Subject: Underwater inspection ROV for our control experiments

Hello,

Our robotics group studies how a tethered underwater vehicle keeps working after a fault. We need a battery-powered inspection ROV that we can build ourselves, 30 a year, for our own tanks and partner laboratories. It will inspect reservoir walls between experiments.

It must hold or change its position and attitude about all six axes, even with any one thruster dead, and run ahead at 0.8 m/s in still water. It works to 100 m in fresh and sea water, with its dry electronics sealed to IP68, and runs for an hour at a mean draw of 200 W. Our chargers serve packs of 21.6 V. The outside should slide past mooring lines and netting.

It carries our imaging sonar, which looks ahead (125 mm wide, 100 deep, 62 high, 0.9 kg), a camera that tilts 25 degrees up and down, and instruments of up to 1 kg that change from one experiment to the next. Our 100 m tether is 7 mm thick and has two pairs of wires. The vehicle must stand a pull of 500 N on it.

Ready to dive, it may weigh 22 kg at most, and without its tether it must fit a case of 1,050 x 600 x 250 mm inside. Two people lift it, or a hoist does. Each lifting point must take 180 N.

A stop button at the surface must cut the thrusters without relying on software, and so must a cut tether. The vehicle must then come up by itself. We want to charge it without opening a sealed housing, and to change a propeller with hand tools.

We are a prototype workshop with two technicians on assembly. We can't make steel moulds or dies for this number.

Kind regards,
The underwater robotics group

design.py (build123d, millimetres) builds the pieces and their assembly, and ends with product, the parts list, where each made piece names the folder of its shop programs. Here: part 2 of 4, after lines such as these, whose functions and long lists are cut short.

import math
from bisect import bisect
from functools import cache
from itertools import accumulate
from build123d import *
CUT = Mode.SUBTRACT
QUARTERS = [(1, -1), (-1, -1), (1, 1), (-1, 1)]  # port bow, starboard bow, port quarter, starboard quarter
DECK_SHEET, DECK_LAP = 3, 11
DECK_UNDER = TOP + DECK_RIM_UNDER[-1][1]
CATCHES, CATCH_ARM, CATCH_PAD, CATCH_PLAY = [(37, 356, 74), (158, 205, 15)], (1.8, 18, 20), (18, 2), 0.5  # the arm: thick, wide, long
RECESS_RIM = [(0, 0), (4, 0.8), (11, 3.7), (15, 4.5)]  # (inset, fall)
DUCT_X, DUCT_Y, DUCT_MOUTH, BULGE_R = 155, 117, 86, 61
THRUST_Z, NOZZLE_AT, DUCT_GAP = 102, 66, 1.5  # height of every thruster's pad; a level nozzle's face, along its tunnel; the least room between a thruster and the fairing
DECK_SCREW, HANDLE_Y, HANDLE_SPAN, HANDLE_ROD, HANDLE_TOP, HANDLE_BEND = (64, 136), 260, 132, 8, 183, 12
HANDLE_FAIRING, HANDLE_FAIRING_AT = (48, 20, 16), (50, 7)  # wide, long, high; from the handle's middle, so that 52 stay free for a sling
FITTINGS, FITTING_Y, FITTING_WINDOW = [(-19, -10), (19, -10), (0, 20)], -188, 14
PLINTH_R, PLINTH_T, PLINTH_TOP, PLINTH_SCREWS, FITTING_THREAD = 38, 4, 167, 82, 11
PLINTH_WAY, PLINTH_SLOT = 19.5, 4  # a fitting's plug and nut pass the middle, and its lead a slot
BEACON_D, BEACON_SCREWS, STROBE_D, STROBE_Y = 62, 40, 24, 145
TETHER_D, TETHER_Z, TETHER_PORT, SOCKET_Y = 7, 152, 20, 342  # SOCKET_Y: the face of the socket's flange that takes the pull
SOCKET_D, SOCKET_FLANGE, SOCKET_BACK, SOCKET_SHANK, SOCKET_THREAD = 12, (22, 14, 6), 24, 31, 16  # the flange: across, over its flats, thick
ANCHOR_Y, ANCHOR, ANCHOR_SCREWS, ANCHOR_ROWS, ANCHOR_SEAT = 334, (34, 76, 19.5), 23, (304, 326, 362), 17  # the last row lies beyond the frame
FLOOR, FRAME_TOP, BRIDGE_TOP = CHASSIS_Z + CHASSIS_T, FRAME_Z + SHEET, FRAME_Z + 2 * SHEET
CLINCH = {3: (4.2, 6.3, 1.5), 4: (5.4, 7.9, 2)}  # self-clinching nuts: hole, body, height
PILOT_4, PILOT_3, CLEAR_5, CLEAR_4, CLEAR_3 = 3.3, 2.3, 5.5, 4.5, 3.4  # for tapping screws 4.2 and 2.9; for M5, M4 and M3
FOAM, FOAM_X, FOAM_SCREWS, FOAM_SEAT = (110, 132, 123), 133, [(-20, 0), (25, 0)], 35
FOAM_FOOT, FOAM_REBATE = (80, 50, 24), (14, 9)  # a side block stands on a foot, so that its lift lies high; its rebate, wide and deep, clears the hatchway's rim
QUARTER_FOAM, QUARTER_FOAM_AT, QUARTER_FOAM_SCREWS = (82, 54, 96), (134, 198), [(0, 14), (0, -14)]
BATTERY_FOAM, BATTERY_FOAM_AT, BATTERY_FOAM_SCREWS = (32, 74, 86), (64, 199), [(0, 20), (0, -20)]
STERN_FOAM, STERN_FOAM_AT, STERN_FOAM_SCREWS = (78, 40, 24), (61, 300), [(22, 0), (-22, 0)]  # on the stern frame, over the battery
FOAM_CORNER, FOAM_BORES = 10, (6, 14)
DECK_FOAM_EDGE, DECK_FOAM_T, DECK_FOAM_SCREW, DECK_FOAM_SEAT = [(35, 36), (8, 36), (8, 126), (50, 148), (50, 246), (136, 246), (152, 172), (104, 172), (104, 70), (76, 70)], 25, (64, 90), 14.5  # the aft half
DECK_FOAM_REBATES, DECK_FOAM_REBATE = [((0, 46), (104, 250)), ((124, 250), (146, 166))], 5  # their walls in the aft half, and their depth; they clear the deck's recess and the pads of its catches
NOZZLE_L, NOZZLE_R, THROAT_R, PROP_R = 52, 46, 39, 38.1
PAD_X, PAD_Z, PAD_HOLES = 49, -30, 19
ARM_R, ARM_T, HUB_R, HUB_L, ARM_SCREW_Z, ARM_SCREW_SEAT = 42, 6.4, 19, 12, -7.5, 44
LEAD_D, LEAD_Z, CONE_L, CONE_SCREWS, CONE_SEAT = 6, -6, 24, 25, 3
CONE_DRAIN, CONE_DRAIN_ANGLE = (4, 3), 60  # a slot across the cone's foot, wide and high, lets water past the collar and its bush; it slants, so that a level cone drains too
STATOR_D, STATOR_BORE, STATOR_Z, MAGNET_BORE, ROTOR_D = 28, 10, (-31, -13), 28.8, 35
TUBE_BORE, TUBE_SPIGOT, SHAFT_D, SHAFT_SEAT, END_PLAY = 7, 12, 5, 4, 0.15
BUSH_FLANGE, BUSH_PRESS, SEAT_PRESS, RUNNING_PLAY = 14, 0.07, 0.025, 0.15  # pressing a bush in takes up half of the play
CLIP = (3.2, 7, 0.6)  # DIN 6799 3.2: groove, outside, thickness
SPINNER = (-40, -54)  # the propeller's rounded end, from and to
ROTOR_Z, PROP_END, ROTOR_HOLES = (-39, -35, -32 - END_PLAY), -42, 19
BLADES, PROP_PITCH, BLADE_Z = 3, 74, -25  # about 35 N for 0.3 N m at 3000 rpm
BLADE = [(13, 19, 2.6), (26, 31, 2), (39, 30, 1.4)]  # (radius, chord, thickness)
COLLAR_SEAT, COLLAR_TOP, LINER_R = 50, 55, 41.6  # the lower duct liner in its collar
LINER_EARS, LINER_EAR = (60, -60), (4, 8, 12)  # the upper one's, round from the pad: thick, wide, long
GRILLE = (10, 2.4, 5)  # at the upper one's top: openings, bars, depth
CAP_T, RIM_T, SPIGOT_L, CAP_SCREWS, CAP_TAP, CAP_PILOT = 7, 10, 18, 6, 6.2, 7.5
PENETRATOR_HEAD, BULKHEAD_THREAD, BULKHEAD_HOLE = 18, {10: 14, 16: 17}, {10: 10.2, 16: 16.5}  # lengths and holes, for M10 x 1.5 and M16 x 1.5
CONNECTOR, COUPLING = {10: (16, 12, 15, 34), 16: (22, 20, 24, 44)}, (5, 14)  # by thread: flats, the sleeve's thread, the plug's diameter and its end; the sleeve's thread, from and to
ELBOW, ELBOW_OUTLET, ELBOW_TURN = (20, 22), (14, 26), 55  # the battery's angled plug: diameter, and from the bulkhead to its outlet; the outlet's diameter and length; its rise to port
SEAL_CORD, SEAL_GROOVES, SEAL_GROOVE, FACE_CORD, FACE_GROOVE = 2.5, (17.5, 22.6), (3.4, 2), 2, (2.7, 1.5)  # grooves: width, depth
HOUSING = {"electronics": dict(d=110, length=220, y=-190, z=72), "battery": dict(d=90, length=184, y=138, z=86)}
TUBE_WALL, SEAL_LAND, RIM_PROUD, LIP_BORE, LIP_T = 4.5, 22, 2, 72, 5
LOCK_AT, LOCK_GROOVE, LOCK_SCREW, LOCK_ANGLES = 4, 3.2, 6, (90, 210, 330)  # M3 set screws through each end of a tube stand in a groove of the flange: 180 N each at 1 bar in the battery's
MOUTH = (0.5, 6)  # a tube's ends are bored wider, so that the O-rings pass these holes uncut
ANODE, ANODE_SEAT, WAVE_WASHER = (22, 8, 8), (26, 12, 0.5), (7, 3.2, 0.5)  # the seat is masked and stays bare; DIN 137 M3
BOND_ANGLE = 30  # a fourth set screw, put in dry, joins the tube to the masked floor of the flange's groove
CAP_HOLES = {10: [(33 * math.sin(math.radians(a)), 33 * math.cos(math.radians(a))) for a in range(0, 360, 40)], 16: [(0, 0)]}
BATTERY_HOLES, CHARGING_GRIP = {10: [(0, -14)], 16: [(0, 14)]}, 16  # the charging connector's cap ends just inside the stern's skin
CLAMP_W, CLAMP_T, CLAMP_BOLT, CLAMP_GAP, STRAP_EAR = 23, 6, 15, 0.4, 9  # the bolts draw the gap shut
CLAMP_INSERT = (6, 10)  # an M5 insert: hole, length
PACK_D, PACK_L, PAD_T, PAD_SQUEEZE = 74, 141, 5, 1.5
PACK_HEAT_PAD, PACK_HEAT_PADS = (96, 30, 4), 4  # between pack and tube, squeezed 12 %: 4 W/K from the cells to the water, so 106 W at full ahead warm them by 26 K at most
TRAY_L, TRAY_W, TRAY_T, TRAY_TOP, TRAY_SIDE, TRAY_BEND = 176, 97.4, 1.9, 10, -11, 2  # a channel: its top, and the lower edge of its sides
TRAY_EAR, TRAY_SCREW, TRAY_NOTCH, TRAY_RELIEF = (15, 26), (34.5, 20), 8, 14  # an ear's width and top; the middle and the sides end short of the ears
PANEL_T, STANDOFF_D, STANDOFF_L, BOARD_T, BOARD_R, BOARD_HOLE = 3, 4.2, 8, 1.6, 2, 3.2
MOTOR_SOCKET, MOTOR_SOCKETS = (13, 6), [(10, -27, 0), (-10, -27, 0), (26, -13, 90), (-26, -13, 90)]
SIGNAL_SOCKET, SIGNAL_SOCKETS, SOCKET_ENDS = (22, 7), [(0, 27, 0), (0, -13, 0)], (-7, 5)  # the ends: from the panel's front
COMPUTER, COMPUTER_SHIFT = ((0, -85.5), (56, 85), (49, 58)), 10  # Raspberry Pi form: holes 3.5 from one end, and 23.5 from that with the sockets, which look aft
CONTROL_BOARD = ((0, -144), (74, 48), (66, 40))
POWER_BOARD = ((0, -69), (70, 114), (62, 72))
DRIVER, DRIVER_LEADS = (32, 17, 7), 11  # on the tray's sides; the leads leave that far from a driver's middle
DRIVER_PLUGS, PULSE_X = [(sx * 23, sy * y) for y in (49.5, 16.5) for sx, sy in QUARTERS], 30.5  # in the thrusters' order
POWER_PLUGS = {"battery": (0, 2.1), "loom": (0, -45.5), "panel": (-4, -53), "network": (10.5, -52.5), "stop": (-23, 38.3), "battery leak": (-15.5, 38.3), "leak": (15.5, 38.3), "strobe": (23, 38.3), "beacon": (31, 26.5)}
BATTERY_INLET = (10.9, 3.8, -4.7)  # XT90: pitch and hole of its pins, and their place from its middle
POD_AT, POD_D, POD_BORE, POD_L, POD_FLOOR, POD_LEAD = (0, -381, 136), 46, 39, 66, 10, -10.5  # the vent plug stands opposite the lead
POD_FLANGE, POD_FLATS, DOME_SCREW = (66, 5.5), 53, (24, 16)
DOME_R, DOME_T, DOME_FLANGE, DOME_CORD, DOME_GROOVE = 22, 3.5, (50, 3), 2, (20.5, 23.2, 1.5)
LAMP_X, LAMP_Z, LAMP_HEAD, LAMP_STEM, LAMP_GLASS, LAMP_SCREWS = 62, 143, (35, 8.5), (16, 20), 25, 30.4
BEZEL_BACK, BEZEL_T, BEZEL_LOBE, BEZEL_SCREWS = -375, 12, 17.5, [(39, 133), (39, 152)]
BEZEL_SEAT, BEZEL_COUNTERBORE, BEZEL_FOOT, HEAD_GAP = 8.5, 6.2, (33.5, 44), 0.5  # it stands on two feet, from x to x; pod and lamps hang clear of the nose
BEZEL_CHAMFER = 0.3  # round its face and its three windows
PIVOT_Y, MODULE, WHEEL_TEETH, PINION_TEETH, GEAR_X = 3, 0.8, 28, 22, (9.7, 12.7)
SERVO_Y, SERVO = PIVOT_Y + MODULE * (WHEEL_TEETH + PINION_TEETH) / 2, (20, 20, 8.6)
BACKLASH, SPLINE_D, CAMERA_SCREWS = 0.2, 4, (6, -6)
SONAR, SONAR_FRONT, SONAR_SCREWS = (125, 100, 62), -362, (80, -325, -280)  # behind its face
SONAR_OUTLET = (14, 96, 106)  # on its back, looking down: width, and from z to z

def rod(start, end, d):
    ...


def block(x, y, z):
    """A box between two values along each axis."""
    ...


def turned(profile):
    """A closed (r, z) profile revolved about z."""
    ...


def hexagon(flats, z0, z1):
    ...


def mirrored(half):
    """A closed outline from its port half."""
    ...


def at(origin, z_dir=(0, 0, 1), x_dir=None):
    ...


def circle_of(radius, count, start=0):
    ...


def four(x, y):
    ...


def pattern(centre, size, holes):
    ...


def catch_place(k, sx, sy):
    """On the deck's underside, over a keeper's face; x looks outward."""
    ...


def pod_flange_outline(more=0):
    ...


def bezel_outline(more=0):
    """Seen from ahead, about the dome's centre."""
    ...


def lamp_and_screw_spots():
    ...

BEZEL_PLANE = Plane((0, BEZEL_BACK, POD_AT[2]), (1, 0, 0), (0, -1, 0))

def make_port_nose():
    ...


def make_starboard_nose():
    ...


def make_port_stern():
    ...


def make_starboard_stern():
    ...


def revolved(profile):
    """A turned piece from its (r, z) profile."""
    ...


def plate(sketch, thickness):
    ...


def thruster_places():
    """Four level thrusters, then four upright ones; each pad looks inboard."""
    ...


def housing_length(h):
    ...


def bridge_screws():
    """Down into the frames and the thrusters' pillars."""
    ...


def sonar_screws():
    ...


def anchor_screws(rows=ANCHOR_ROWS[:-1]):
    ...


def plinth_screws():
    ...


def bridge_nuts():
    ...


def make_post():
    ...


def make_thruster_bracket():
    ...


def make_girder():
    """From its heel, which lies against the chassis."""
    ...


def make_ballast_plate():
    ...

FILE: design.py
def foam_outline(size):
    with BuildSketch() as outline:
        RectangleRounded(*size[:2], FOAM_CORNER)
    return outline.sketch


def foam_block(size, screws):
    with BuildPart() as foam:
        extrude(foam_outline(size), size[2])
        add([bore for p in screws for bore in (rod((*p, 0), (*p, FOAM_SEAT), FOAM_BORES[0]), rod((*p, FOAM_SEAT), (*p, size[2]), FOAM_BORES[1]))], mode=CUT)
    return foam.part


def make_side_buoyancy_block():
    (across, along, height), (wide, deep) = FOAM, FOAM_REBATE
    with BuildPart() as foam:
        add(foam_block(FOAM, FOAM_SCREWS))
        with BuildSketch():
            Rectangle(across, along)
            add(foam_outline(FOAM_FOOT), mode=CUT)
        extrude(amount=FOAM_FOOT[2], mode=CUT)
        add(block((across / 2 - wide, across / 2), (-along / 2, along / 2), (height - deep, height)), mode=CUT)
    return foam.part


def make_quarter_buoyancy_block():
    return foam_block(QUARTER_FOAM, QUARTER_FOAM_SCREWS)


def make_battery_buoyancy_block():
    return foam_block(BATTERY_FOAM, BATTERY_FOAM_SCREWS)


def deck_foam_outline():
    with BuildSketch() as outline:
        Polygon(*DECK_FOAM_EDGE[::-1], *((x, -y) for x, y in DECK_FOAM_EDGE), align=None)
        fillet(outline.vertices(), FOAM_CORNER)
    return outline.sketch


def deck_foam_bores():
    """(centres, diameter, height of the floor): for the pillars and the bridge's screws, and for its own screws and their heads."""
    pillars, bridge, screws = ([p for p in spots if p[0] > 0] for spots in (four(*DECK_SCREW), bridge_screws(), bridge_nuts()))
    return [(pillars + bridge, FOAM_BORES[1], 0), (screws, FOAM_BORES[1], DECK_FOAM_SEAT), (screws, CLEAR_4, 0)]


STERN_FOAM_BORES = [(STERN_FOAM_SCREWS, FOAM_BORES[1], DECK_FOAM_SEAT), (STERN_FOAM_SCREWS, CLEAR_4, 0)]


def foam_slab(outline, thick, bores):
    with BuildPart() as foam:
        extrude(outline, thick, dir=(0, 0, 1))
        add([rod((*p, floor), (*p, thick), d) for spots, d, floor in bores for p in spots], mode=CUT)
    return foam.part


def make_deck_buoyancy_block():
    """Both ends are rebated alike, so that it fits either side."""
    corners = [p for wall in DECK_FOAM_REBATES for p in wall]
    with BuildPart() as foam:
        add(foam_slab(deck_foam_outline(), DECK_FOAM_T, deck_foam_bores()))
        with BuildSketch(Plane.XY.offset(DECK_FOAM_T)):
            add(deck_foam_outline())
            Polygon(*corners[::-1], *((x, -y) for x, y in corners), align=None, mode=CUT)
        extrude(amount=DECK_FOAM_REBATE, dir=(0, 0, -1), mode=CUT)
    return foam.part


def make_stern_buoyancy_block():
    return foam_slab(foam_outline(STERN_FOAM), STERN_FOAM[2], STERN_FOAM_BORES)


PILLAR_L = DECK_UNDER - BRIDGE_TOP
PILLAR = [(2, 0), (5.5, 0), (6, 0.5), (6, PILLAR_L - 0.5), (5.5, PILLAR_L), (2, PILLAR_L)]


def make_deck_pillar():
    return revolved(PILLAR)


def socket_body(play=0):
    """The tether's socket without its thread, along z from the flange's face."""
    across, flats, thick = (size + 2 * play for size in SOCKET_FLANGE)
    with BuildPart() as body:
        with BuildSketch():
            Circle(across / 2)
            Rectangle(across + 1, flats, mode=Mode.INTERSECT)
        extrude(amount=-thick)
        add(rod((0, 0, -SOCKET_BACK - 2 * play), (0, 0, SOCKET_SHANK), SOCKET_D + play))
    return body.part


def anchor_half(z):
    """Between two heights above the frame. The two halves shut in the socket's flange, which hands the tether's pull to the frame."""
    axis = TETHER_Z - FRAME_TOP
    with BuildPart() as anchor:
        with BuildSketch(Plane.XY.offset(z[0])):
            RectangleRounded(*ANCHOR[:2], 3)
        extrude(amount=z[1] - z[0])
        add([at((0, SOCKET_Y - ANCHOR_Y, axis), (0, 1, 0), (1, 0, 0)) * socket_body(0.15), rod((0, 0, axis), (0, -ANCHOR[1], axis), TETHER_D)], mode=CUT)
        add([rod((x, y - ANCHOR_Y, 0), (x, y - ANCHOR_Y, ANCHOR[2]), CLEAR_4) for x, y in anchor_screws()], mode=CUT)
        for x, y in anchor_screws(ANCHOR_ROWS[-1:]):
            add([rod((x, y - ANCHOR_Y, low), (x, y - ANCHOR_Y, ANCHOR[2]), d) for d, low in ((PILOT_3, 0), (3.2, axis), (6.2, ANCHOR_SEAT))], mode=CUT)
    return anchor.part


def make_tether_anchor_bed():
    return anchor_half((0, TETHER_Z - FRAME_TOP))


def make_tether_anchor():
    return anchor_half((TETHER_Z - FRAME_TOP, ANCHOR[2]))


def make_fitting_plinth():
    height = PLINTH_TOP - BRIDGE_TOP
    with BuildPart() as plinth:
        add(turned([(PLINTH_R - 3, 0), (PLINTH_R, 0), (PLINTH_R, height - 1), (PLINTH_R - 1, height), (0, height), (0, height - PLINTH_T), (PLINTH_R - 3, height - PLINTH_T)]))
        for x, _ in plinth_screws():
            add(rod((x, 0, 0), (x, 0, 15), 11))
            add(rod((x, 0, 0), (x, 0, 12), PILOT_4), mode=CUT)
        with BuildSketch():
            Circle(PLINTH_WAY / 2)
            for p in FITTINGS:
                SlotCenterPoint(Vector(p) / 2, p, PLINTH_SLOT)
            with Locations(FITTINGS):
                Circle(BULKHEAD_HOLE[10] / 2 + 0.1)
        extrude(amount=height, mode=CUT)
    return plinth.part


# ================================================================ Thruster
ARMS = [45, 135, 225, 315]
LINER_STEP = (44.5, 3)  # the nozzle's nose, which centres a liner


def lead_slot(x, z):
    """The motor's lead is laid into it from that height."""
    r = LEAD_D / 2 + 0.25
    return [rod((x[0], 0, LEAD_Z), (x[1], 0, LEAD_Z), 2 * r), block(x, (-r, r), (LEAD_Z, z))]


def make_nozzle():
    """Open astern, where the propeller comes off."""
    with BuildPart() as nozzle:
        with BuildSketch(Plane.XZ):
            with BuildLine():
                Polyline((THROAT_R, -12), (THROAT_R, -NOZZLE_L), (NOZZLE_R - 3, -NOZZLE_L), (NOZZLE_R, -30), (NOZZLE_R, -LINER_STEP[1]), (LINER_STEP[0], -LINER_STEP[1]), (LINER_STEP[0], 0), (THROAT_R + 2, 0))
                TangentArc((THROAT_R, -12), (THROAT_R + 2, 0), tangent=(0, 1))
            make_face()
        revolve(axis=Axis.Z)
        with BuildSketch(Plane.YZ.offset(THROAT_R + 0.5)):
            with Locations((0, PAD_Z)):
                RectangleRounded(PAD_HOLES + 10, PAD_HOLES + 10, 4)
        extrude(amount=PAD_X - THROAT_R - 0.5)
        add([rod((PAD_X, y, PAD_Z + z), (PAD_X - 8, y, PAD_Z + z), PILOT_3) for y, z in four(PAD_HOLES / 2, PAD_HOLES / 2)], mode=CUT)
        add(lead_slot((THROAT_R - 5, PAD_X), 1), mode=CUT)
        with PolarLocations(0, len(ARMS), ARMS[0]):
            add(block((THROAT_R - 5, ARM_R + 0.05), (-ARM_T / 2 - 0.2, ARM_T / 2 + 0.2), (-HUB_L, 1)), mode=CUT)
            add([rod((ARM_R, 0, ARM_SCREW_Z), (NOZZLE_R, 0, ARM_SCREW_Z), 3.2), rod((ARM_SCREW_SEAT, 0, ARM_SCREW_Z), (NOZZLE_R + 1, 0, ARM_SCREW_Z), 6.2)], mode=CUT)
        with Locations([Rot(0, 0, a) for a in LINER_EARS]):
            add(rod((THROAT_R - 1, 0, ARM_SCREW_Z), (NOZZLE_R + 1, 0, ARM_SCREW_Z), PILOT_3), mode=CUT)
    return nozzle.part


def make_stator_base():
    with BuildPart() as base:
        Cylinder(HUB_R, HUB_L, align=(Align.CENTER, Align.CENTER, Align.MAX))
        for angle in ARMS:
            frame = Plane.YZ.rotated((0, 0, angle))
            with BuildSketch(frame.offset(HUB_R - 2)):
                Polygon(*mirrored([(0.8, -0.5), (ARM_T / 2, ARM_SCREW_Z + 2.5), (ARM_T / 2, ARM_SCREW_Z - 2), (1.2, -HUB_L)]), align=None)
            extrude(amount=ARM_R - HUB_R + 2, dir=frame.z_dir)
            add(rod(frame.z_dir * ARM_R + (0, 0, ARM_SCREW_Z), frame.z_dir * (ARM_R - 9) + (0, 0, ARM_SCREW_Z), PILOT_3), mode=CUT)
        add(rod((0, 0, 0), (0, 0, -HUB_L), TUBE_SPIGOT + 0.1), mode=CUT)
        add([block((8, 14.4), (-4.2, 4.2), (-HUB_L, -2)), *lead_slot((10, HUB_R + 1), -HUB_L)], mode=CUT)  # keys the stator by its lead-out
        add([rod((0, y, 0), (0, y, -9), PILOT_3) for y in (CONE_SCREWS / 2, -CONE_SCREWS / 2)], mode=CUT)
    return base.part


def make_nose_cone():
    with BuildPart() as cone:
        with BuildSketch(Plane.XZ):
            with BuildLine():
                Polyline((1.5, CONE_L), (1.5, 18), (7.5, 11), (7.5, 0), (HUB_R, 0))
                TangentArc((HUB_R, 0), (HUB_R - 5, 15), tangent=(0, 1))
                ThreePointArc((HUB_R - 5, 15), (8.4, 20.8), (1.5, CONE_L))
            make_face()
        revolve(axis=Axis.Z)
        with BuildSketch():
            Rectangle(2 * HUB_R + 2, CONE_DRAIN[0], rotation=CONE_DRAIN_ANGLE)
        extrude(amount=CONE_DRAIN[1], mode=CUT)
        for y in (CONE_SCREWS / 2, -CONE_SCREWS / 2):
            add([rod((0, y, 0), (0, y, CONE_L), 3.2), rod((0, y, CONE_SEAT), (0, y, CONE_L), 6.2)], mode=CUT)
    return cone.part


BEARING_TUBE = [(TUBE_BORE / 2, 0), (TUBE_SPIGOT / 2 - 0.4, 0), (TUBE_SPIGOT / 2, -0.4), (TUBE_SPIGOT / 2, -HUB_L), (7.5, -HUB_L), (7.5, STATOR_Z[1]), (STATOR_BORE / 2 - 0.03, STATOR_Z[1]),
                (STATOR_BORE / 2 - 0.03, STATOR_Z[0] + 0.4), (STATOR_BORE / 2 - 0.43, STATOR_Z[0]), (TUBE_BORE / 2, STATOR_Z[0])]
# The flanges of the two bushes overlap stator and base, so that no thrust hangs on an adhesive
BUSH = [(SHAFT_D / 2, 1), (BUSH_FLANGE / 2, 1), (BUSH_FLANGE / 2, 0), ((TUBE_BORE + BUSH_PRESS) / 2, 0), ((TUBE_BORE + BUSH_PRESS) / 2, -5.6), (TUBE_BORE / 2 - 0.3, -6), (SHAFT_D / 2, -6)]
JOURNAL_R, SEAT_R = (SHAFT_D - RUNNING_PLAY) / 2, (SHAFT_SEAT + SEAT_PRESS) / 2
CLIP_GROOVE, SHAFT_END = (ROTOR_Z[0] - CLIP[2] - 0.05, ROTOR_Z[0]), ROTOR_Z[0] - 2.5
SHAFT = [(0, 8), (JOURNAL_R - 0.4, 8), (JOURNAL_R, 7.6), (JOURNAL_R, ROTOR_Z[2]), (SEAT_R, ROTOR_Z[2]), (SEAT_R, SHAFT_END + 0.5), (SEAT_R - 0.3, SHAFT_END), (0, SHAFT_END)]
ROTOR_BASE = [(SHAFT_SEAT / 2, ROTOR_Z[2]), (4.75, ROTOR_Z[2]), (4.75, ROTOR_Z[2] - 0.5), (MAGNET_BORE / 2 - 0.43, ROTOR_Z[2] - 0.5), (MAGNET_BORE / 2 - 0.03, ROTOR_Z[2] - 0.9), (MAGNET_BORE / 2 - 0.03, ROTOR_Z[1]),
              (ROTOR_D / 2, ROTOR_Z[1]), (ROTOR_D / 2, ROTOR_Z[0] + 0.4), (ROTOR_D / 2 - 0.4, ROTOR_Z[0]), (SHAFT_SEAT / 2, ROTOR_Z[0])]
PROP_SCREWS, ROTOR_VENTS, VENT_D = circle_of(ROTOR_HOLES / 2, 2), circle_of(ROTOR_HOLES / 2, 2, 90), 4


def make_bearing_tube():
    return revolved(BEARING_TUBE)


def make_bush():
    return revolved(BUSH)


def make_rotor_shaft():
    with BuildPart() as shaft:
        add(turned(SHAFT))
        add(turned([(r, z) for r, way in ((CLIP[0] / 2, 1), (SHAFT_D, -1)) for z in CLIP_GROOVE[::way]]), mode=CUT)
    return shaft.part


def make_rotor_base():
    with BuildPart() as base:
        add(turned(ROTOR_BASE))
        add([rod((*p, ROTOR_Z[0]), (*p, ROTOR_Z[2]), d) for d, spots in ((3, PROP_SCREWS), (VENT_D, ROTOR_VENTS)) for p in spots], mode=CUT)
    return base.part


def propeller(hand):
    """Three blades of even pitch on a hub that slips over the rotor; its two screws are reached from astern."""
    with BuildPart() as blade:
        for radius, chord, thickness in BLADE:
            with BuildSketch(Plane.YZ.offset(radius)):
                with Locations((0, BLADE_Z)):
                    SlotOverall(chord, thickness, rotation=hand * math.degrees(math.atan(PROP_PITCH / (2 * math.pi * radius))))
        loft()
        add(rod((0, 0, 0), (0, 0, PROP_END), 2 * PROP_R), mode=Mode.INTERSECT)
    with BuildPart() as part:
        with BuildSketch(Plane.XZ):
            with BuildLine():
                Polyline((0, SPINNER[1]), (0, -14), (HUB_R + 0.5, -14), (HUB_R + 0.5, SPINNER[0]))
                TangentArc((0, SPINNER[1]), (HUB_R + 0.5, SPINNER[0]), tangent=(1, 0))
            make_face()
        revolve(axis=Axis.Z)
        with PolarLocations(0, BLADES, 30):
            add(blade.part)
        add(rod((0, 0, ROTOR_Z[0]), (0, 0, 0), ROTOR_D + 0.3), mode=CUT)
        add([rod((*p, SPINNER[1]), (*p, z), d) for d, z, spots in ((CLEAR_3, ROTOR_Z[0], PROP_SCREWS), (6.2, PROP_END, PROP_SCREWS), (VENT_D, ROTOR_Z[0], ROTOR_VENTS)) for p in spots], mode=CUT)
        add(rod((0, 0, ROTOR_Z[0]), (0, 0, SHAFT_END - 1), CLIP[1] + 1), mode=CUT)
    return part.part


def make_right_propeller():
    return propeller(1)


def make_left_propeller():
    return propeller(-1)


def make_upper_duct_liner():
    """Stands on the nozzle's face, screwed to it by two ears, and ends clear of the deck in a grille that keeps fingers off the propeller."""
    top, (thick, wide, long) = DECK_UNDER - DUCT_GAP - (THRUST_Z - PAD_Z), LINER_EAR
    with BuildPart() as liner:
        with Locations([Rot(0, 0, a) for a in LINER_EARS]):
            add(block((THROAT_R + 3, NOZZLE_R + thick), (-wide / 2, wide / 2), (-long, thick)))
            add(rod((THROAT_R, 0, ARM_SCREW_Z), (NOZZLE_R + thick, 0, ARM_SCREW_Z), 3.2), mode=CUT)
        add(rod((0, 0, 0), (0, 0, -long), 2 * NOZZLE_R), mode=CUT)
        add(turned([(THROAT_R + 2, 0), (LINER_STEP[0] + 0.2, 0), (LINER_STEP[0] + 0.2, 0.6 - LINER_STEP[1]), (NOZZLE_R + 0.2, 0.6 - LINER_STEP[1]), (NOZZLE_R + 0.2, 1.5), (THROAT_R + 4.2, 5),
                    (DUCT_MOUTH / 2 + 2, top), (DUCT_MOUTH / 2, top), (THROAT_R + 2, 6)]))
        opening, bar, deep = GRILLE
        with BuildSketch(Plane.XY.offset(top - deep)):
            with GridLocations(0, opening + bar, 1, 6):
                Rectangle(2 * DUCT_MOUTH, bar)
            with GridLocations(opening + bar, 0, 6, 1):
                Rectangle(bar, 2 * DUCT_MOUTH)
            Circle(DUCT_MOUTH / 2 + 0.5, mode=Mode.INTERSECT)
        extrude(amount=deep, dir=(0, 0, 1))
    return liner.part


def make_lower_duct_liner():
    """Bonded into the shell's collar. It ends clear of the nozzle, and passes under the propeller when the side is drawn off."""
    top = THRUST_Z - PAD_Z + SPINNER[1] - 0.5 - COLLAR_SEAT
    return revolved([(THROAT_R, 0), (LINER_R - 0.5, 0), (LINER_R, 0.5), (LINER_R, top), (THROAT_R, top)])


# ================================================================ Pressure housings
def sizes(h):
    """Radii of a housing: tube, seal land, rim, flange bore, screw circle."""
    r = h["d"] / 2
    return r, r - 4, r + RIM_PROUD, r - 11, r - 3.5


def tube_profile(h):
    r, land, *_ = sizes(h)
    mouth, deep = land + MOUTH[0], MOUTH[1]
    end = [(r - TUBE_WALL, SEAL_LAND + 0.9), (land, SEAL_LAND), (land, deep + 1.4), (mouth, deep), (mouth, 1), (mouth + 0.4, 0), (r, 0)]
    return end + [(x, h["length"] - z) for x, z in end[::-1]]


def lock_screws(h, angles=(*LOCK_ANGLES, BOND_ANGLE)):
    """On the tube's skin, z outward."""
    return [Rot(0, 0, a) * at((h["d"] / 2, 0, z), (1, 0, 0)) for a in angles for z in (LOCK_AT, h["length"] - LOCK_AT)]


def spigot_grooves():
    """From and to: for the set screws, then for two radial O-rings."""
    return [(RIM_T + LOCK_AT - LOCK_GROOVE / 2, RIM_T + LOCK_AT + LOCK_GROOVE / 2), *((z, z + SEAL_GROOVE[0]) for z in SEAL_GROOVES)]


def flange_profile(h, lip):
    """From the face that takes the cap. The lip carries the tray."""
    _, land, rim, bore, _ = sizes(h)
    spigot, end, bottom = land - 0.05, RIM_T + SPIGOT_L, land - SEAL_GROOVE[1]
    grooves = [p for a, b in spigot_grooves() for p in ((spigot, a), (bottom, a), (bottom, b), (spigot, b))]
    inside = [(LIP_BORE / 2, end), (LIP_BORE / 2, end - LIP_T), (bore, end - LIP_T)] if lip else [(bore, end)]
    return [(bore, 0), (rim - 0.4, 0), (rim, 0.4), (rim, RIM_T), (spigot, RIM_T), *grooves, (spigot, end - 1), (spigot - 0.6, end), *inside]


def face_groove(h):
    inner = sizes(h)[3] + 1.5
    return inner, inner + FACE_GROOVE[0]


def cap_screws(h):
    return circle_of(sizes(h)[4], CAP_SCREWS)


def anode_screw(h):
    """A screw of its own, so that the cap stays tight as the zinc wastes."""
    return 0, sizes(h)[4]


def anode_seat(h):
    """It runs out over the cap's rim."""
    width, length, _ = ANODE_SEAT
    with BuildSketch() as seat:
        with Locations((0, anode_screw(h)[1] + (length - ANODE[1] - 1) / 2)):
            RectangleRounded(width, length, 3.5)
    return seat.sketch


def cap_screw_holes(h):
    return [*cap_screws(h), anode_screw(h)]


def cap_bores(h, holes):
    return {CLEAR_3: cap_screw_holes(h), **{BULKHEAD_HOLE[d]: spots for d, spots in holes.items()}}


def cap_profile(h):
    rim = sizes(h)[2]
    return [(0, 0), (rim - 0.4, 0), (rim, 0.4), (rim, CAP_T - 0.4), (rim - 0.4, CAP_T), (0, CAP_T)]


TRAY_SCREWS = [(sx * TRAY_SCREW[0], TRAY_SCREW[1]) for sx in (1, -1)]


def flange(h, lip):
    inner, outer = face_groove(h)
    with BuildPart() as part:
        add(turned(flange_profile(h, lip)))
        add(turned([(inner, 0), (outer, 0), (outer, FACE_GROOVE[1]), (inner, FACE_GROOVE[1])]), mode=CUT)
        add([rod((*p, 0), (*p, depth), d) for p in cap_screw_holes(h) for d, depth in ((3, CAP_TAP), (2.5, CAP_PILOT))], mode=CUT)
        if lip:
            add([rod((*p, RIM_T + SPIGOT_L - LIP_T), (*p, RIM_T + SPIGOT_L), CLEAR_3) for p in TRAY_SCREWS], mode=CUT)
    return part.part


def end_cap(h, holes):
    """From its outer face."""
    with BuildPart() as part:
        add(turned(cap_profile(h)))
        add([rod((*p, 0), (*p, CAP_T), d) for d, spots in cap_bores(h, holes).items() for p in spots], mode=CUT)
        extrude(anode_seat(h), ANODE_SEAT[2], mode=CUT)
    return part.part


def tube(h):
    with BuildPart() as part:
        add(turned(tube_profile(h)))
        add([place * rod((0, 0, 0), (0, 0, -LOCK_SCREW), 3) for place in lock_screws(h)], mode=CUT)
    return part.part


def make_electronics_tube():
    return tube(HOUSING["electronics"])


def make_battery_tube():
    return tube(HOUSING["battery"])


def make_electronics_flange():
    return flange(HOUSING["electronics"], True)


def make_battery_flange():
    return flange(HOUSING["battery"], False)


def make_electronics_cap():
    return end_cap(HOUSING["electronics"], CAP_HOLES)


def make_battery_cap():
    return end_cap(HOUSING["battery"], BATTERY_HOLES)


def half_ring(h, ear, saddle, lip=True):
    """Half a clamp, above the axis y. It takes rim and cap, and its lip behind the rim keeps the housing from sliding."""
    r, _, rim, *_ = sizes(h)
    bolt, groove = r + CLAMP_BOLT, (CAP_T + RIM_T) / 2 + 0.2
    with BuildPart() as part:
        with BuildSketch(Plane.XZ) as face:
            Circle(rim + CLAMP_T)
            Rectangle(2 * bolt + 12, 2 * ear)
            fillet(face.vertices().filter_by(lambda v: abs(abs(v.Y) - ear) < 0.01), 2)
            Circle(r + 0.4, mode=CUT)
        extrude(amount=CLAMP_W / 2, both=True)
        add([rod((0, -groove if lip else -CLAMP_W, 0), (0, CLAMP_W, 0), 2 * rim), block((-99, 99), (-20, 20), (-99, CLAMP_GAP / 2))], mode=CUT)
        bores = [(PILOT_4, ear), (CLAMP_INSERT[0], CLAMP_GAP / 2 + CLAMP_INSERT[1] + 1)] if saddle else [(CLEAR_5, ear)]
        add([rod((x, 0, 0), (x, 0, depth), d) for x in (bolt, -bolt) for d, depth in bores], mode=CUT)
    return part.part


def make_electronics_saddle():
    return half_ring(HOUSING["electronics"], HOUSING["electronics"]["z"] - FLOOR, True)


def make_electronics_strap():
    return half_ring(HOUSING["electronics"], STRAP_EAR, False)


def make_battery_saddle():
    """Plain, so that the housing slides out aft once its straps are off."""
    return half_ring(HOUSING["battery"], HOUSING["battery"]["z"] - FLOOR, True, lip=False)


def make_battery_strap():
    return half_ring(HOUSING["battery"], STRAP_EAR, False)


def ring_outline(outer, inner):
    with BuildSketch() as outline:
        Circle(outer / 2)
        Circle(inner / 2, mode=CUT)
    return outline.sketch


PACK_PAD, PACK_COLLAR = (80, 52), (HOUSING["battery"]["d"] - 2 * TUBE_WALL, PACK_D)


def make_pack_pad():
    return plate(ring_outline(*PACK_PAD), PAD_T)


def make_pack_collar():
    return plate(ring_outline(*PACK_COLLAR), PAD_T)


def tray_standoffs():
    """Pressed in from below for the two upper boards, from above for the power board."""
    return pattern(*COMPUTER), pattern(*CONTROL_BOARD), pattern(*POWER_BOARD)


def bent(corners, inner, outer):
    """The section of a bent sheet, with the corners of these numbers rounded."""
    with BuildSketch() as section:
        Polygon(*corners, align=None)
        for numbers, radius in ((outer, TRAY_BEND + TRAY_T), (inner, TRAY_BEND)):
            fillet([section.vertices().sort_by_distance(corners[k])[0] for k in numbers], radius)
    return section.sketch


def make_tray():
    """About the tube's axis, from the rear ears forward. Its sides carry the motor drivers, and pass their heat to the tube."""
    low, top, half, (ear, tip) = TRAY_TOP - TRAY_T, TRAY_TOP, TRAY_W / 2, TRAY_EAR
    ears = bent([(0, tip), (0, low), (-TRAY_L, low), (-TRAY_L, tip), (TRAY_T - TRAY_L, tip), (TRAY_T - TRAY_L, top), (-TRAY_T, top), (-TRAY_T, tip)], (5, 6), (1, 2))
    channel = bent([(half, TRAY_SIDE), (half, top), (-half, top), (-half, TRAY_SIDE), (TRAY_T - half, TRAY_SIDE), (TRAY_T - half, low), (half - TRAY_T, low), (half - TRAY_T, TRAY_SIDE)], (5, 6), (1, 2))
    gap = TRAY_SCREW[0] - ear / 2
    with BuildPart() as tray:
        extrude(Plane.YZ * ears, gap + ear, both=True)
        add([block((-gap, gap), y, (0, tip)) for y in ((0, -TRAY_NOTCH), (-TRAY_L, TRAY_NOTCH - TRAY_L))], mode=CUT)
        extrude(Plane.XZ.offset(TRAY_RELIEF) * channel, TRAY_L - 2 * TRAY_RELIEF, dir=(0, -1, 0))
        add([rod((x, 1, z), (x, -TRAY_L - 1, z), CLINCH[3][0]) for x, z in TRAY_SCREWS], mode=CUT)
        add([rod((*p, low), (*p, top), STANDOFF_D) for spots in tray_standoffs() for p in spots], mode=CUT)
    return tray.part


def plug_panel_outline():
    with BuildSketch() as outline:
        Circle(HOUSING["electronics"]["d"] / 2 - TUBE_WALL - 0.3)
        with Locations(TRAY_SCREWS):
            Circle(CLEAR_3 / 2, mode=CUT)
        for (width, height), spots in ((MOTOR_SOCKET, MOTOR_SOCKETS), (SIGNAL_SOCKET, SIGNAL_SOCKETS)):
            with Locations([Location((x, z), turn) for x, z, turn in spots]):
                Rectangle(width + 0.2, height + 0.2, mode=CUT)
    return outline.sketch


def make_plug_panel():
    """At the tray's bow end, 33 behind the flange's face: the bow cap's leads are plugged into it, and it centres the tray."""
    return plate(plug_panel_outline(), PANEL_T)


def bare_board(size, holes, d=BOARD_HOLE, shift=0):
    with BuildSketch() as outline:
        with Locations((0, shift)):
            RectangleRounded(*size, BOARD_R)
        with GridLocations(*holes, 2, 2):
            Circle(d / 2, mode=CUT)
    return outline.sketch


def make_power_board():
    """It hangs under the tray, so its y runs against the tray's."""
    (x, y), (pitch, hole, dy) = POWER_PLUGS["battery"], BATTERY_INLET
    with BuildPart() as board:
        extrude(bare_board(*POWER_BOARD[1:]), BOARD_T)
        add([rod((u, -y - dy, 0), (u, -y - dy, BOARD_T), hole) for u in (x - pitch / 2, x + pitch / 2)], mode=CUT)
    return board.part


def make_control_board():
    """It lies across the tray."""
    return plate(bare_board(*(size[::-1] for size in CONTROL_BOARD[1:])), BOARD_T)


# ================================================================ Camera head
POD = [(POD_BORE / 2, 0), (POD_FLANGE[0] / 2, 0), (POD_FLANGE[0] / 2, -POD_FLANGE[1]), (POD_D / 2, -POD_FLANGE[1]), (POD_D / 2, 1 - POD_L), (POD_D / 2 - 1, -POD_L), (0, -POD_L), (0, POD_FLOOR - POD_L), (POD_BORE / 2, POD_FLOOR - POD_L)]
POD_PORTS, POD_FACE, LAMP_FACE = [(0, POD_LEAD), (0, -POD_LEAD)], POD_FLANGE[1] + HEAD_GAP, LAMP_HEAD[1] + HEAD_GAP  # the faces: from the bezel's back


def make_camera_pod():
    """Along z, from the face that takes the dome."""
    inner, outer, depth = DOME_GROOVE
    with BuildPart() as pod:
        add(turned(POD))
        extrude(pod_flange_outline(), -POD_L, mode=Mode.INTERSECT)
        add(turned([(inner, 0), (outer, 0), (outer, -depth), (inner, -depth)]), mode=CUT)
        add([rod((*p, -POD_L), (*p, POD_FLOOR - POD_L), 10) for p in POD_PORTS], mode=CUT)
        add([rod((*p, 0), (*p, -POD_FLANGE[1]), 3) for p in four(*DOME_SCREW)], mode=CUT)
    return pod.part


def lamp_screws():
    return [(x + dx, y + dy) for x, y in lamp_and_screw_spots()[0] for dx, dy in circle_of(LAMP_SCREWS / 2, 4)]


def bezel_steps():
    """Cut right across its back, for the pod's flange and the lamps' heads: (from x, to x, depth)."""
    inner, outer = BEZEL_FOOT
    return [(-inner, inner, POD_FACE), *((*sorted((sx * outer, sx * (LAMP_X + BEZEL_LOBE + 2))), LAMP_FACE) for sx in (1, -1))]


def bezel_bores():
    """(centres, diameter, from, to), from the back."""
    dome_seat = POD_FACE + DOME_FLANGE[1]
    return [([(0, 0)], DOME_FLANGE[0] + 0.2, POD_FACE, dome_seat), ([(0, 0)], 2 * DOME_R + 0.6, dome_seat, BEZEL_T), (lamp_and_screw_spots()[0], LAMP_GLASS + 0.4, LAMP_FACE, BEZEL_T)]


def bezel_holes():
    return [(lamp_and_screw_spots()[1], CLEAR_3, 0, BEZEL_T), (four(*DOME_SCREW), CLEAR_3, POD_FACE, BEZEL_T), (lamp_screws(), 2.2, LAMP_FACE, BEZEL_T)]


def make_bezel():
    """From its back. Four screws draw it down on the pod, metal to metal, with the dome between; each lamp has four of its own, so the head is sealed and tested on the bench."""
    with BuildPart() as bezel:
        extrude(bezel_outline(), BEZEL_T)
        add([block((x0, x1), (-POD_FLATS, POD_FLATS), (0, depth)) for x0, x1, depth in bezel_steps()], mode=CUT)
        add([rod((*p, start), (*p, end), d) for spots, d, start, end in bezel_bores() for p in spots], mode=CUT)
        chamfer(bezel.edges().group_by(Axis.Z)[-1], BEZEL_CHAMFER)
        add([rod((*p, start), (*p, end), d) for spots, d, start, end in bezel_holes() for p in spots], mode=CUT)
        add([rod((*p, BEZEL_SEAT), (*p, BEZEL_T), BEZEL_COUNTERBORE) for p in lamp_and_screw_spots()[1]], mode=CUT)
    return bezel.part


def gear_outline(teeth, start):
    """Involute spur gear, 20 degrees; a tooth points along start."""
    pitch = MODULE * teeth / 2
    base, root, tip = pitch * math.cos(math.radians(20)), pitch - 1.25 * MODULE, pitch + MODULE
    involute = lambda r: math.tan(a := math.acos(min(base / r, 1))) - a
    half = lambda r: (math.pi * MODULE / 2 - BACKLASH / 2) / (2 * pitch) + involute(pitch) - involute(r)
    with BuildSketch() as outline:
        with BuildLine():
            for k in range(teeth):
                point = lambda r, way, tooth=k: (r * math.cos(a := math.radians(start) + 2 * math.pi * tooth / teeth + way * half(r)), r * math.sin(a))
                for way in (-1, 1):
                    Line(point(root, way), point(base, way))
                    ThreePointArc(point(base, way), point(pitch, way), point(tip, way))
                Line(point(tip, -1), point(tip, 1))
                Line(point(root, 1), point(root, -1, k + 1))
        make_face()
    return outline.sketch

def make_camera_cradle():
    """About the tilt axis x; its port cheek is the toothed wheel."""
    inner, outer = GEAR_X
    with BuildPart() as cradle:
        extrude(Plane.YZ.offset(inner) * gear_outline(WHEEL_TEETH, 0), outer - inner, dir=(1, 0, 0))
        add([rod((-inner, 0, 0), (-outer, 0, 0), 9), block((-inner, -outer), (0, 7), (-4.5, 4.5)), block((-outer, inner + 1), (5, 7), (-4.5, 4.5))])
        add([rod((-20, 0, 0), (20, 0, 0), 2.05), *(rod((x, 5, 0), (x, 7, 0), 2.3) for x in CAMERA_SCREWS)], mode=CUT)
    return cradle.part


def make_servo_pinion():
    with BuildPart() as pinion:
        extrude(Plane.YZ.offset(GEAR_X[0]) * gear_outline(PINION_TEETH, 180 / PINION_TEETH), GEAR_X[1] - GEAR_X[0], dir=(1, 0, 0))
        add(rod((0, 0, 0), (20, 0, 0), SPLINE_D + 0.1), mode=CUT)
        add(block((GEAR_X[0], GEAR_X[1]), (-3, 3), (SPLINE_D / 2 - 0.45, 3)))  # flat
    return pinion.part


def make_camera_carrier():
    """About the pod's face, y aft: it lies between the dome and the pod's floor, and the tips of penetrator and vent plug key it."""
    floor, arm, y0 = POD_L - POD_FLOOR, GEAR_X[1] + 0.3, SERVO_Y - 5
    with BuildPart() as carrier:
        add([block((sx * arm, sx * 20), (0.4, floor), (-5, 5)) for sx in (1, -1)])
        add([block((-20, 20), (floor - 4, floor), (-20, 20)), block((-arm, GEAR_X[0] - 1.5), (y0 - 1.5, y0 + SERVO[1] + 2), (-SERVO[2] / 2 - 2, 0))])
        add(rod((0, 0, 0), (0, floor, 0), POD_BORE - 0.4), mode=Mode.INTERSECT)
        add(block((8 - SERVO[0] - 0.1, 10), (y0 - 0.1, y0 + SERVO[1] + 0.1), (-SERVO[2] / 2, 9)), mode=CUT)
        add([rod((-20, PIVOT_Y, 0), (20, PIVOT_Y, 0), 2.2), *(rod((x, floor - 5, z), (x, floor, z), 10.3) for x, z in POD_PORTS)], mode=CUT)
    return carrier.part


# ================================================================ Bought parts, to their outer sizes
SCREW_HEADS = {"ISO4762": {3: (5.5, 3, 2.5), 4: (7, 4, 3), 5: (8.5, 5, 4)}, "ISO7380": {3: (5.7, 1.65, 2), 4: (7.6, 2.2, 2.5)},
               "ISO7045": {2: (4, 1.6, 2), 2.5: (5, 2.1, 2.5)}, "TAPPING": {2.9: (5.5, 2.41, 2.8), 4.2: (8, 3.49, 4)}}  # head diameter, height, drive


def make_screw(standard, d, length):
    across, high, drive = SCREW_HEADS[standard][d]
    r, tip = across / 2, (0.1 * d, 0.8 * d) if standard == "TAPPING" else (0.38 * d, 0.12 * d)
    crown = {"ISO4762": [(r, 0.9 * high), (0.9 * r, high)], "ISO7380": [(r, 0.15 * high), (0.91 * r, 0.4 * high), (0.7 * r, 0.76 * high), (0.42 * r, high)]}.get(standard, [(r, 0.5 * high), (0.87 * r, 0.82 * high), (0.6 * r, high)])
    with BuildPart() as screw:
        add(turned([(0, -length), (tip[0], -length), (d / 2, tip[1] - length), (d / 2, 0), (r, 0), *crown, (0, high)]))
        if standard in ("ISO4762", "ISO7380"):
            add(hexagon(drive, 0.45 * high, high), mode=CUT)
        else:
            with PolarLocations(0, 2, 0, 180):
                add(block((-drive / 2, drive / 2), (-0.1 * d, 0.1 * d), (0.45 * high, high)), mode=CUT)
    return screw.part


def make_set_screw(length):
    with BuildPart() as screw:
        add(turned([(0, 0), (1.5, 0), (1.5, 0.36 - length), (1.15, -length), (0, -length)]))
        add(hexagon(1.5, -0.39 * length, 0), mode=CUT)
    return screw.part


def make_nut(d, flats, high, collar=0):
    with BuildPart() as nut:
        add(hexagon(flats, 0, high))
        if collar:
            add(rod((0, 0, high), (0, 0, high + collar), flats - 0.5))
        add(rod((0, 0, 0), (0, 0, high + collar), d), mode=CUT)
    return nut.part


def make_sleeve(outer, inner, z0, z1):
    """Washers, inserts and standoffs."""
    return revolved([(inner / 2, z0), (outer / 2, z0), (outer / 2, z1), (inner / 2, z1)])


def make_clinch_nut(d):
    shank, body, high = CLINCH[d]
    return revolved([(d / 2, -0.9), (shank / 2, -0.9), (shank / 2, 0), (body / 2, 0), (body / 2, high), (d / 2, high)])


def make_shaft_clip():
    groove, outside, thick = CLIP
    with BuildPart() as clip:
        with BuildSketch():
            Circle(outside / 2)
            Circle(groove / 2, mode=CUT)
            Polygon((0, -1.35), (1, -1.35), (4, -1.6), (4, 1.6), (1, 1.35), (0, 1.35), align=None, mode=CUT)
        extrude(amount=thick)
    return clip.part


def make_o_ring(bore, cord):
    with BuildPart() as seal:
        Torus((bore + cord) / 2, cord / 2)
    return seal.part


def make_pivot_pin():
    return revolved([(0, 0), (0.8, 0), (1, 0.2), (1, 7.8), (0.8, 8), (0, 8)])


def make_shaft_collar():
    with BuildPart() as collar:
        add(turned([(SHAFT_D / 2, 0), (5, 0), (5, 6), (SHAFT_D / 2, 6)]))
        add(rod((0, 0, 3), (6, 0, 3), 3), mode=CUT)
    return collar.part


def make_stator():
    with BuildPart() as stator:
        low, high = STATOR_Z
        add(turned([(STATOR_BORE / 2, low), (STATOR_D / 2 - 2, low), (STATOR_D / 2, low + 2), (STATOR_D / 2, high - 2), (STATOR_D / 2 - 1, high), (STATOR_BORE / 2, high)]))
        add(block((8.2, 12), (-4, 4), (high, -2.2)))
    return stator.part


def make_magnet_ring():
    return make_sleeve(ROTOR_D, MAGNET_BORE, ROTOR_Z[1], STATOR_Z[1] - 1)


def fitting(head, thread, d=10):
    """A bolt with an M10 or M16 thread below z = 0, a hexagon and a turned head."""
    with BuildPart() as part:
        add(turned([(0, -thread), (d / 2 - 0.7, -thread), (d / 2, 0.7 - thread), (d / 2, 0), *head, (0, head[-1][1])]))
        add(hexagon(CONNECTOR[d][0], 0, 4))
    return part.part


def make_penetrator(d):
    r = CONNECTOR[d][0] / 2 - 1.5
    return fitting([(r, 4), (r, PENETRATOR_HEAD - 1), (r - 1, PENETRATOR_HEAD)], BULKHEAD_THREAD[d], d)


def make_bulkhead_connector(d):
    r, end = CONNECTOR[d][1] / 2, COUPLING[1]
    return fitting([(r, 4), (r, end - 0.6), (r - 0.6, end)], BULKHEAD_THREAD[d], d)


def make_plug(d):
    """From the face of its connector's bulkhead: a threaded sleeve and a moulded back."""
    (_, bore, across, end), (start, floor) = CONNECTOR[d], COUPLING
    return revolved([(bore / 2, start), (across / 2, start), (across / 2, end - 9), (0.3 * across, end), (0, end), (0, floor), (bore / 2, floor)])


def make_angled_plug(d):
    """From the face of its connector's bulkhead: a threaded sleeve and a moulded elbow, whose outlet looks along x."""
    (_, bore, across, _), (start, floor), (body, axis), (outlet, reach) = CONNECTOR[d], COUPLING, ELBOW, ELBOW_OUTLET
    end = axis + outlet / 2 + 2
    with BuildPart() as plug:
        add(turned([(bore / 2, start), (across / 2, start), (across / 2, floor + 0.5), (body / 2, floor + 0.5), (body / 2, end - 1.5), (body / 2 - 1.5, end), (0, end), (0, floor), (bore / 2, floor)]))
        add(rod((0, 0, axis), (reach, 0, axis), outlet))
    return plug.part


def make_tether_socket():
    with BuildPart() as socket:
        add(socket_body())
        add(rod((0, 0, SOCKET_SHANK), (0, 0, SOCKET_SHANK + 10), SOCKET_THREAD))
    return socket.part


def make_tether_plug():
    """From the root of the socket's thread."""
    r = TETHER_PORT / 2 - 0.5
    return revolved([(SOCKET_THREAD / 2, 1), (r, 1), (r, 39), (r - 1, 40), (0, 40), (0, 10), (SOCKET_THREAD / 2, 10)])


def make_bend_restrictor():
    return revolved([(0, 40), (8, 40), (TETHER_D / 2 + 1, 110), (0, 110)])


def make_panel_socket(size):
    """From the panel's front."""
    (width, height), (back, front) = size, SOCKET_ENDS
    with BuildPart() as socket:
        add([block((-width / 2, width / 2), (-height / 2, height / 2), (back, front)), block((-width / 2 - 1.5, width / 2 + 1.5), (-height / 2 - 1.5, height / 2 + 1.5), (0, 1.5))])
        with BuildSketch(Plane.XY.offset(front)) as mouth:
            Rectangle(width - 1.6, height - 1.6)
            chamfer(mouth.vertices().group_by(Axis.Y)[-1], 1.5)  # the key
        extrude(amount=-front, mode=CUT)
    return socket.part


def make_anode():
    with BuildPart() as anode:
        add(make_box(ANODE))
        add(rod((0, 0, 0), (0, 0, ANODE[2]), CLEAR_3), mode=CUT)
    return anode.part


def make_vent_plug():
    return fitting([(5, 5), (7, 5), (7, 13), (6, 14)], BULKHEAD_THREAD[10])


def make_depth_sensor():
    return fitting([(8, 4), (8, 12), (7, 13), (3, 13), (3, 12)], FITTING_THREAD)


def make_main_switch():
    return fitting([(10, 4), (10, 7), (9, 8)], FITTING_THREAD)


def make_switch_button():
    return revolved([(0, 8), (7, 8), (7, 10), (6, 11), (0, 11)])


def make_capped_connector(thread, d=10, grip=8):
    end = 9 + grip
    return fitting([(d / 2 + 2, 4), (d / 2 + 2, 9), (d / 2 + 5, 9), (d / 2 + 5, end), (d / 2 + 3, end + 2), (4, end + 2), (4, end + 5)], thread, d)


def make_dome():
    with BuildPart() as dome:
        with BuildSketch(Plane.XZ):
            Circle(DOME_R)
            Rectangle(DOME_FLANGE[0], 2 * DOME_FLANGE[1])
            Circle(DOME_R - DOME_T, mode=CUT)
            Rectangle(2 * DOME_R, 2 * DOME_R, align=(Align.MIN, Align.MIN), mode=Mode.INTERSECT)
        revolve(axis=Axis.Z)
    return dome.part


def make_lamp():
    """From the shoulder behind its head."""
    (head, long), (stem, tail) = LAMP_HEAD, LAMP_STEM
    with BuildPart() as lamp:
        add(turned([(0, long), (head / 2, long), (head / 2, 0), (stem / 2, 0), (stem / 2, 4 - tail), (4, -tail), (0, -tail)]))
        add([rod((*p, long), (*p, long - 5), 2) for p in circle_of(LAMP_SCREWS / 2, 4)], mode=CUT)
    return lamp.part


def make_lamp_glass():
    return revolved([(0, LAMP_HEAD[1]), (LAMP_GLASS / 2, LAMP_HEAD[1]), (LAMP_GLASS / 2, LAMP_HEAD[1] + 2), (0, LAMP_HEAD[1] + 2)])


def make_camera():
    """About the tilt axis; it looks along -y."""
    with BuildPart() as camera:
        add([block((-9.5, 9.5), (-4, 5), (-9.5, 9.5)), rod((0, -4, 0), (0, -10, 0), 11), rod((0, -10, 0), (0, -15, 0), 14)])
        add([rod((x, 5, 0), (x, 1, 0), 2) for x in CAMERA_SCREWS], mode=CUT)
    return camera.part


def make_servo_case():
    with BuildPart() as case:
        add(block((8 - SERVO[0], 8), (-5, SERVO[1] - 5), (-SERVO[2] / 2, SERVO[2] / 2)))
        add(rod((3, 0, 0), (8, 0, 0), SPLINE_D + 0.1), mode=CUT)
    return case.part


def make_servo_output():
    with BuildPart() as output:
        add(rod((3, 0, 0), (GEAR_X[1], 0, 0), SPLINE_D))
        add(block((GEAR_X[0], GEAR_X[1]), (-3, 3), (SPLINE_D / 2 - 0.5, 3)), mode=CUT)
    return output.part


def sonar_plan(back):
    with BuildSketch() as plan:
        with BuildLine():
            ThreePointArc((-SONAR[0] / 2, SONAR_FRONT + 18), (0, SONAR_FRONT), (SONAR[0] / 2, SONAR_FRONT + 18))
            Polyline((SONAR[0] / 2, SONAR_FRONT + 18), (SONAR[0] / 2, back), (-SONAR[0] / 2, back), (-SONAR[0] / 2, SONAR_FRONT + 18))
        make_face()
    return plan.sketch


def make_sonar_array():
    with BuildPart() as array:
        extrude(Pos(0, 0, 14) * sonar_plan(SONAR_FRONT + 24), 24, dir=(0, 0, 1))
    return array.part


def make_sonar():
    """It stands on z = 0."""
    with BuildPart() as sonar:
        extrude(sonar_plan(SONAR_FRONT + SONAR[1]), SONAR[2], dir=(0, 0, 1))
        chamfer(sonar.edges().group_by(Axis.Z)[-1], 4)
        width, low, high = SONAR_OUTLET
        add(block((-width / 2, width / 2), (SONAR_FRONT + SONAR[1], SONAR_FRONT + SONAR[1] + width), (low - FLOOR, high - FLOOR)))
        add(make_sonar_array(), mode=CUT)
        add([rod((*p, 0), (*p, 10), 4) for p in sonar_screws()], mode=CUT)
    return sonar.part


def make_beacon():
    top = DECK_UNDER + 1 - BRIDGE_TOP
    with BuildPart() as beacon:
        add(turned([(0, 0), (BEACON_D / 2, 0), (BEACON_D / 2, top - 2), (BEACON_D / 2 - 2, top), (0, top)]))
        add([rod((x, 0, 0), (x, 0, 10), 4) for x in (BEACON_SCREWS / 2, -BEACON_SCREWS / 2)], mode=CUT)
    return beacon.part


def make_strobe():
    top = DECK_UNDER + 6 - BRIDGE_TOP
    return revolved([(2, 0), (STROBE_D / 2, 0), (STROBE_D / 2, top - 1), (STROBE_D / 2 - 1, top), (7, top), (6, top + 2), (0, top + 3), (0, 10), (2, 10)])


def make_battery_pack():
    return revolved([(0, 0), (PACK_D / 2 - 1, 0), (PACK_D / 2, 1), (PACK_D / 2, PACK_L - 1), (PACK_D / 2 - 1, PACK_L), (0, PACK_L)])


def make_pack_heat_pad():
    """As it lies on the pack, about the pack's middle."""
    length, width, thick = PACK_HEAT_PAD
    with BuildPart() as pad:
        with BuildSketch(Plane.XZ):
            with Locations(((PACK_D + thick) / 2, 0)):
                Rectangle(thick, length)
        revolve(axis=Axis.Z, revolution_arc=math.degrees(2 * width / (PACK_D + thick)))
    return pad.part


def make_box(size):
    """Motor drivers, modem, network switch, heat pads and leak probes."""
    with BuildPart() as unit:
        Box(*size, align=(Align.CENTER, Align.CENTER, Align.MIN))
        fillet(unit.edges().filter_by(Axis.Z), 1.5)
    return unit.part


COMPUTER_SOCKETS = COMPUTER_SHIFT + COMPUTER[1][1] / 2 + 2  # their mouths


def make_computer():
    with BuildPart() as computer:
        extrude(bare_board(*COMPUTER[1:], 2.7, COMPUTER_SHIFT), BOARD_T)
        add([block((-9, 9), (-12, 6), (BOARD_T, 11)), block((-26, 26), (COMPUTER_SOCKETS - 21, COMPUTER_SOCKETS), (BOARD_T, 17)), block((-27, -22), (-25.4, 25.4), (BOARD_T, 10))])  # heat sink, sockets, header
    return computer.part


# ================================================================ Places
FLIP = Rot(180, 0, 0)
X, Y, Z = Vector(1, 0, 0), Vector(0, 1, 0), Vector(0, 0, 1)
THRUSTERS = thruster_places()
RIGHT_HANDED = [k for k, (sx, sy) in enumerate(QUARTERS * 2) if sx * sy > 0]
LEFT_HANDED = [k for k in range(len(THRUSTERS)) if k not in RIGHT_HANDED]
MAIN, BATTERY = HOUSING.values()
# Outer faces of the caps, z inward and y up; the charging cap is turned half round
ENDS = [at((0, h["y"] + k * housing_length(h), h["z"]), Y * (1 - 2 * k), X if k and h is MAIN else -X) for h in (MAIN, BATTERY) for k in (0, 1)]
END_OF = [MAIN, MAIN, BATTERY, BATTERY]
TUBES = [e * Pos(0, 0, CAP_T + RIM_T) for e in ENDS[::2]]
BOW_RING, AFT_RING = ([e * Pos(*p) for p in CAP_HOLES[10]] for e in ENDS[:2])
THRUSTER_PORTS, SIGNAL_PORTS = BOW_RING[3:7] + AFT_RING[2:4] + AFT_RING[6:8], BOW_RING[:3] + BOW_RING[7:] + [AFT_RING[k] for k in (1, 4, 5, 8)]
SONAR_PORT, BATTERY_GLAND = (e * Pos(*CAP_HOLES[16][0]) for e in ENDS[:2])
BATTERY_PORT, CHARGING = (e * Pos(*BATTERY_HOLES[16][0]) for e in ENDS[2:])
BATTERY_PLUG = at(BATTERY_PORT.position, -Y, X) * Rot(0, 0, ELBOW_TURN)
RELIEF, BATTERY_VENT = (e * Pos(*BATTERY_HOLES[10][0]) for e in ENDS[2:])
SMALL_PORTS, LARGE_PORTS = [*BOW_RING, *AFT_RING, RELIEF, BATTERY_VENT], [SONAR_PORT, BATTERY_GLAND, BATTERY_PORT, CHARGING]
TRAY = Pos(0, MAIN["y"] + housing_length(MAIN) - CAP_T - RIM_T - SPIGOT_L, MAIN["z"])
TRAY_UNDER = TRAY_TOP - TRAY_T
UPPER_BOARDS, LOWER_BOARD = TRAY_UNDER + STANDOFF_L, TRAY_TOP - STANDOFF_L
PANEL = TRAY * at((0, -TRAY_L - PANEL_T, 0), -Y, X)  # its front
DRIVERS = [(math.copysign(TRAY_W / 2 - TRAY_T, x), POWER_BOARD[0][1] + y - DRIVER_LEADS, TRAY_SIDE + DRIVER[1] / 2) for x, y in DRIVER_PLUGS]  # on the inner faces of the tray's sides
PACK_Z = (housing_length(BATTERY) - PACK_L) / 2
POD_PLACE, BEZEL_PLACE = at(POD_AT, -Y, X), BEZEL_PLANE.location
POD_GLAND, POD_VENT = (POD_PLACE * Pos(*p, -POD_L) for p in POD_PORTS)
TETHER_SOCKET, TETHER_PLUG = (at((0, y, TETHER_Z), Y, X) for y in (SOCKET_Y, SOCKET_Y + SOCKET_SHANK))
TILT, SERVO_PLACE = Pos(POD_AT) * Pos(0, PIVOT_Y, 0), Pos(POD_AT) * Pos(0, SERVO_Y, 0)
CATCH_PLACES = [catch_place(k, sx, sy) for k in range(len(CATCHES)) for sx, sy in QUARTERS]
FITTING_PLACES = [Pos(x, FITTING_Y + y, PLINTH_TOP) for x, y in FITTINGS]
DECK_TOP = DECK_UNDER + DECK_SHEET
RECESS_FLOOR = DECK_TOP - RECESS_RIM[-1][1]
HANDLE_FAIRINGS = [Pos(sx * HANDLE_FAIRING_AT[0], y + sy * HANDLE_FAIRING_AT[1], z) * Rot(0, 0, 90 - 90 * sy) for y, z in ((-HANDLE_Y, RECESS_FLOOR), (HANDLE_Y, DECK_TOP)) for sx, sy in QUARTERS]


def down(spots, z):
    """Screws driven downward, with their heads at z."""
    return [Pos(*p, z) for p in spots]


def up(spots, z):
    return [Pos(*p, z) * FLIP for p in spots]


if __name__ == "__main__":
    port_nose, starboard_nose, port_stern, starboard_stern = make_port_nose(), make_starboard_nose(), make_port_stern(), make_starboard_stern()
    post, bracket, pillar, ballast = make_post(), make_thruster_bracket(), make_deck_pillar(), make_ballast_plate()
    side_foam, quarter_foam, upper_liner, lower_liner = make_side_buoyancy_block(), make_quarter_buoyancy_block(), make_upper_duct_liner(), make_lower_duct_liner()
    girder, battery_foam, deck_foam, stern_foam = make_girder(), make_battery_buoyancy_block(), make_deck_buoyancy_block(), make_stern_buoyancy_block()
    nozzle, stator_base, nose_cone, bearing_tube, bush, stator = make_nozzle(), make_stator_base(), make_nose_cone(), make_bearing_tube(), make_bush(), make_stator()
    magnet_ring, rotor_base, shaft, collar, set_screw = make_magnet_ring(), make_rotor_base(), make_rotor_shaft(), make_shaft_collar(), make_set_screw(4)
    right_propeller, left_propeller = make_right_propeller(), make_left_propeller()
    main_flange, battery_flange, main_cap, pack_pad, pack_collar = make_electronics_flange(), make_battery_flange(), make_electronics_cap(), make_pack_pad(), make_pack_collar()
    main_saddle, main_strap, battery_saddle, battery_strap = make_electronics_saddle(), make_electronics_strap(), make_battery_saddle(), make_battery_strap()
    vent_plug, thin_nut, large_nut, driver, lamp, lamp_glass, pin = make_vent_plug(), make_nut(10, 16, 5), make_nut(16, 24, 8), make_box(DRIVER), make_lamp(), make_lamp_glass(), make_pivot_pin()
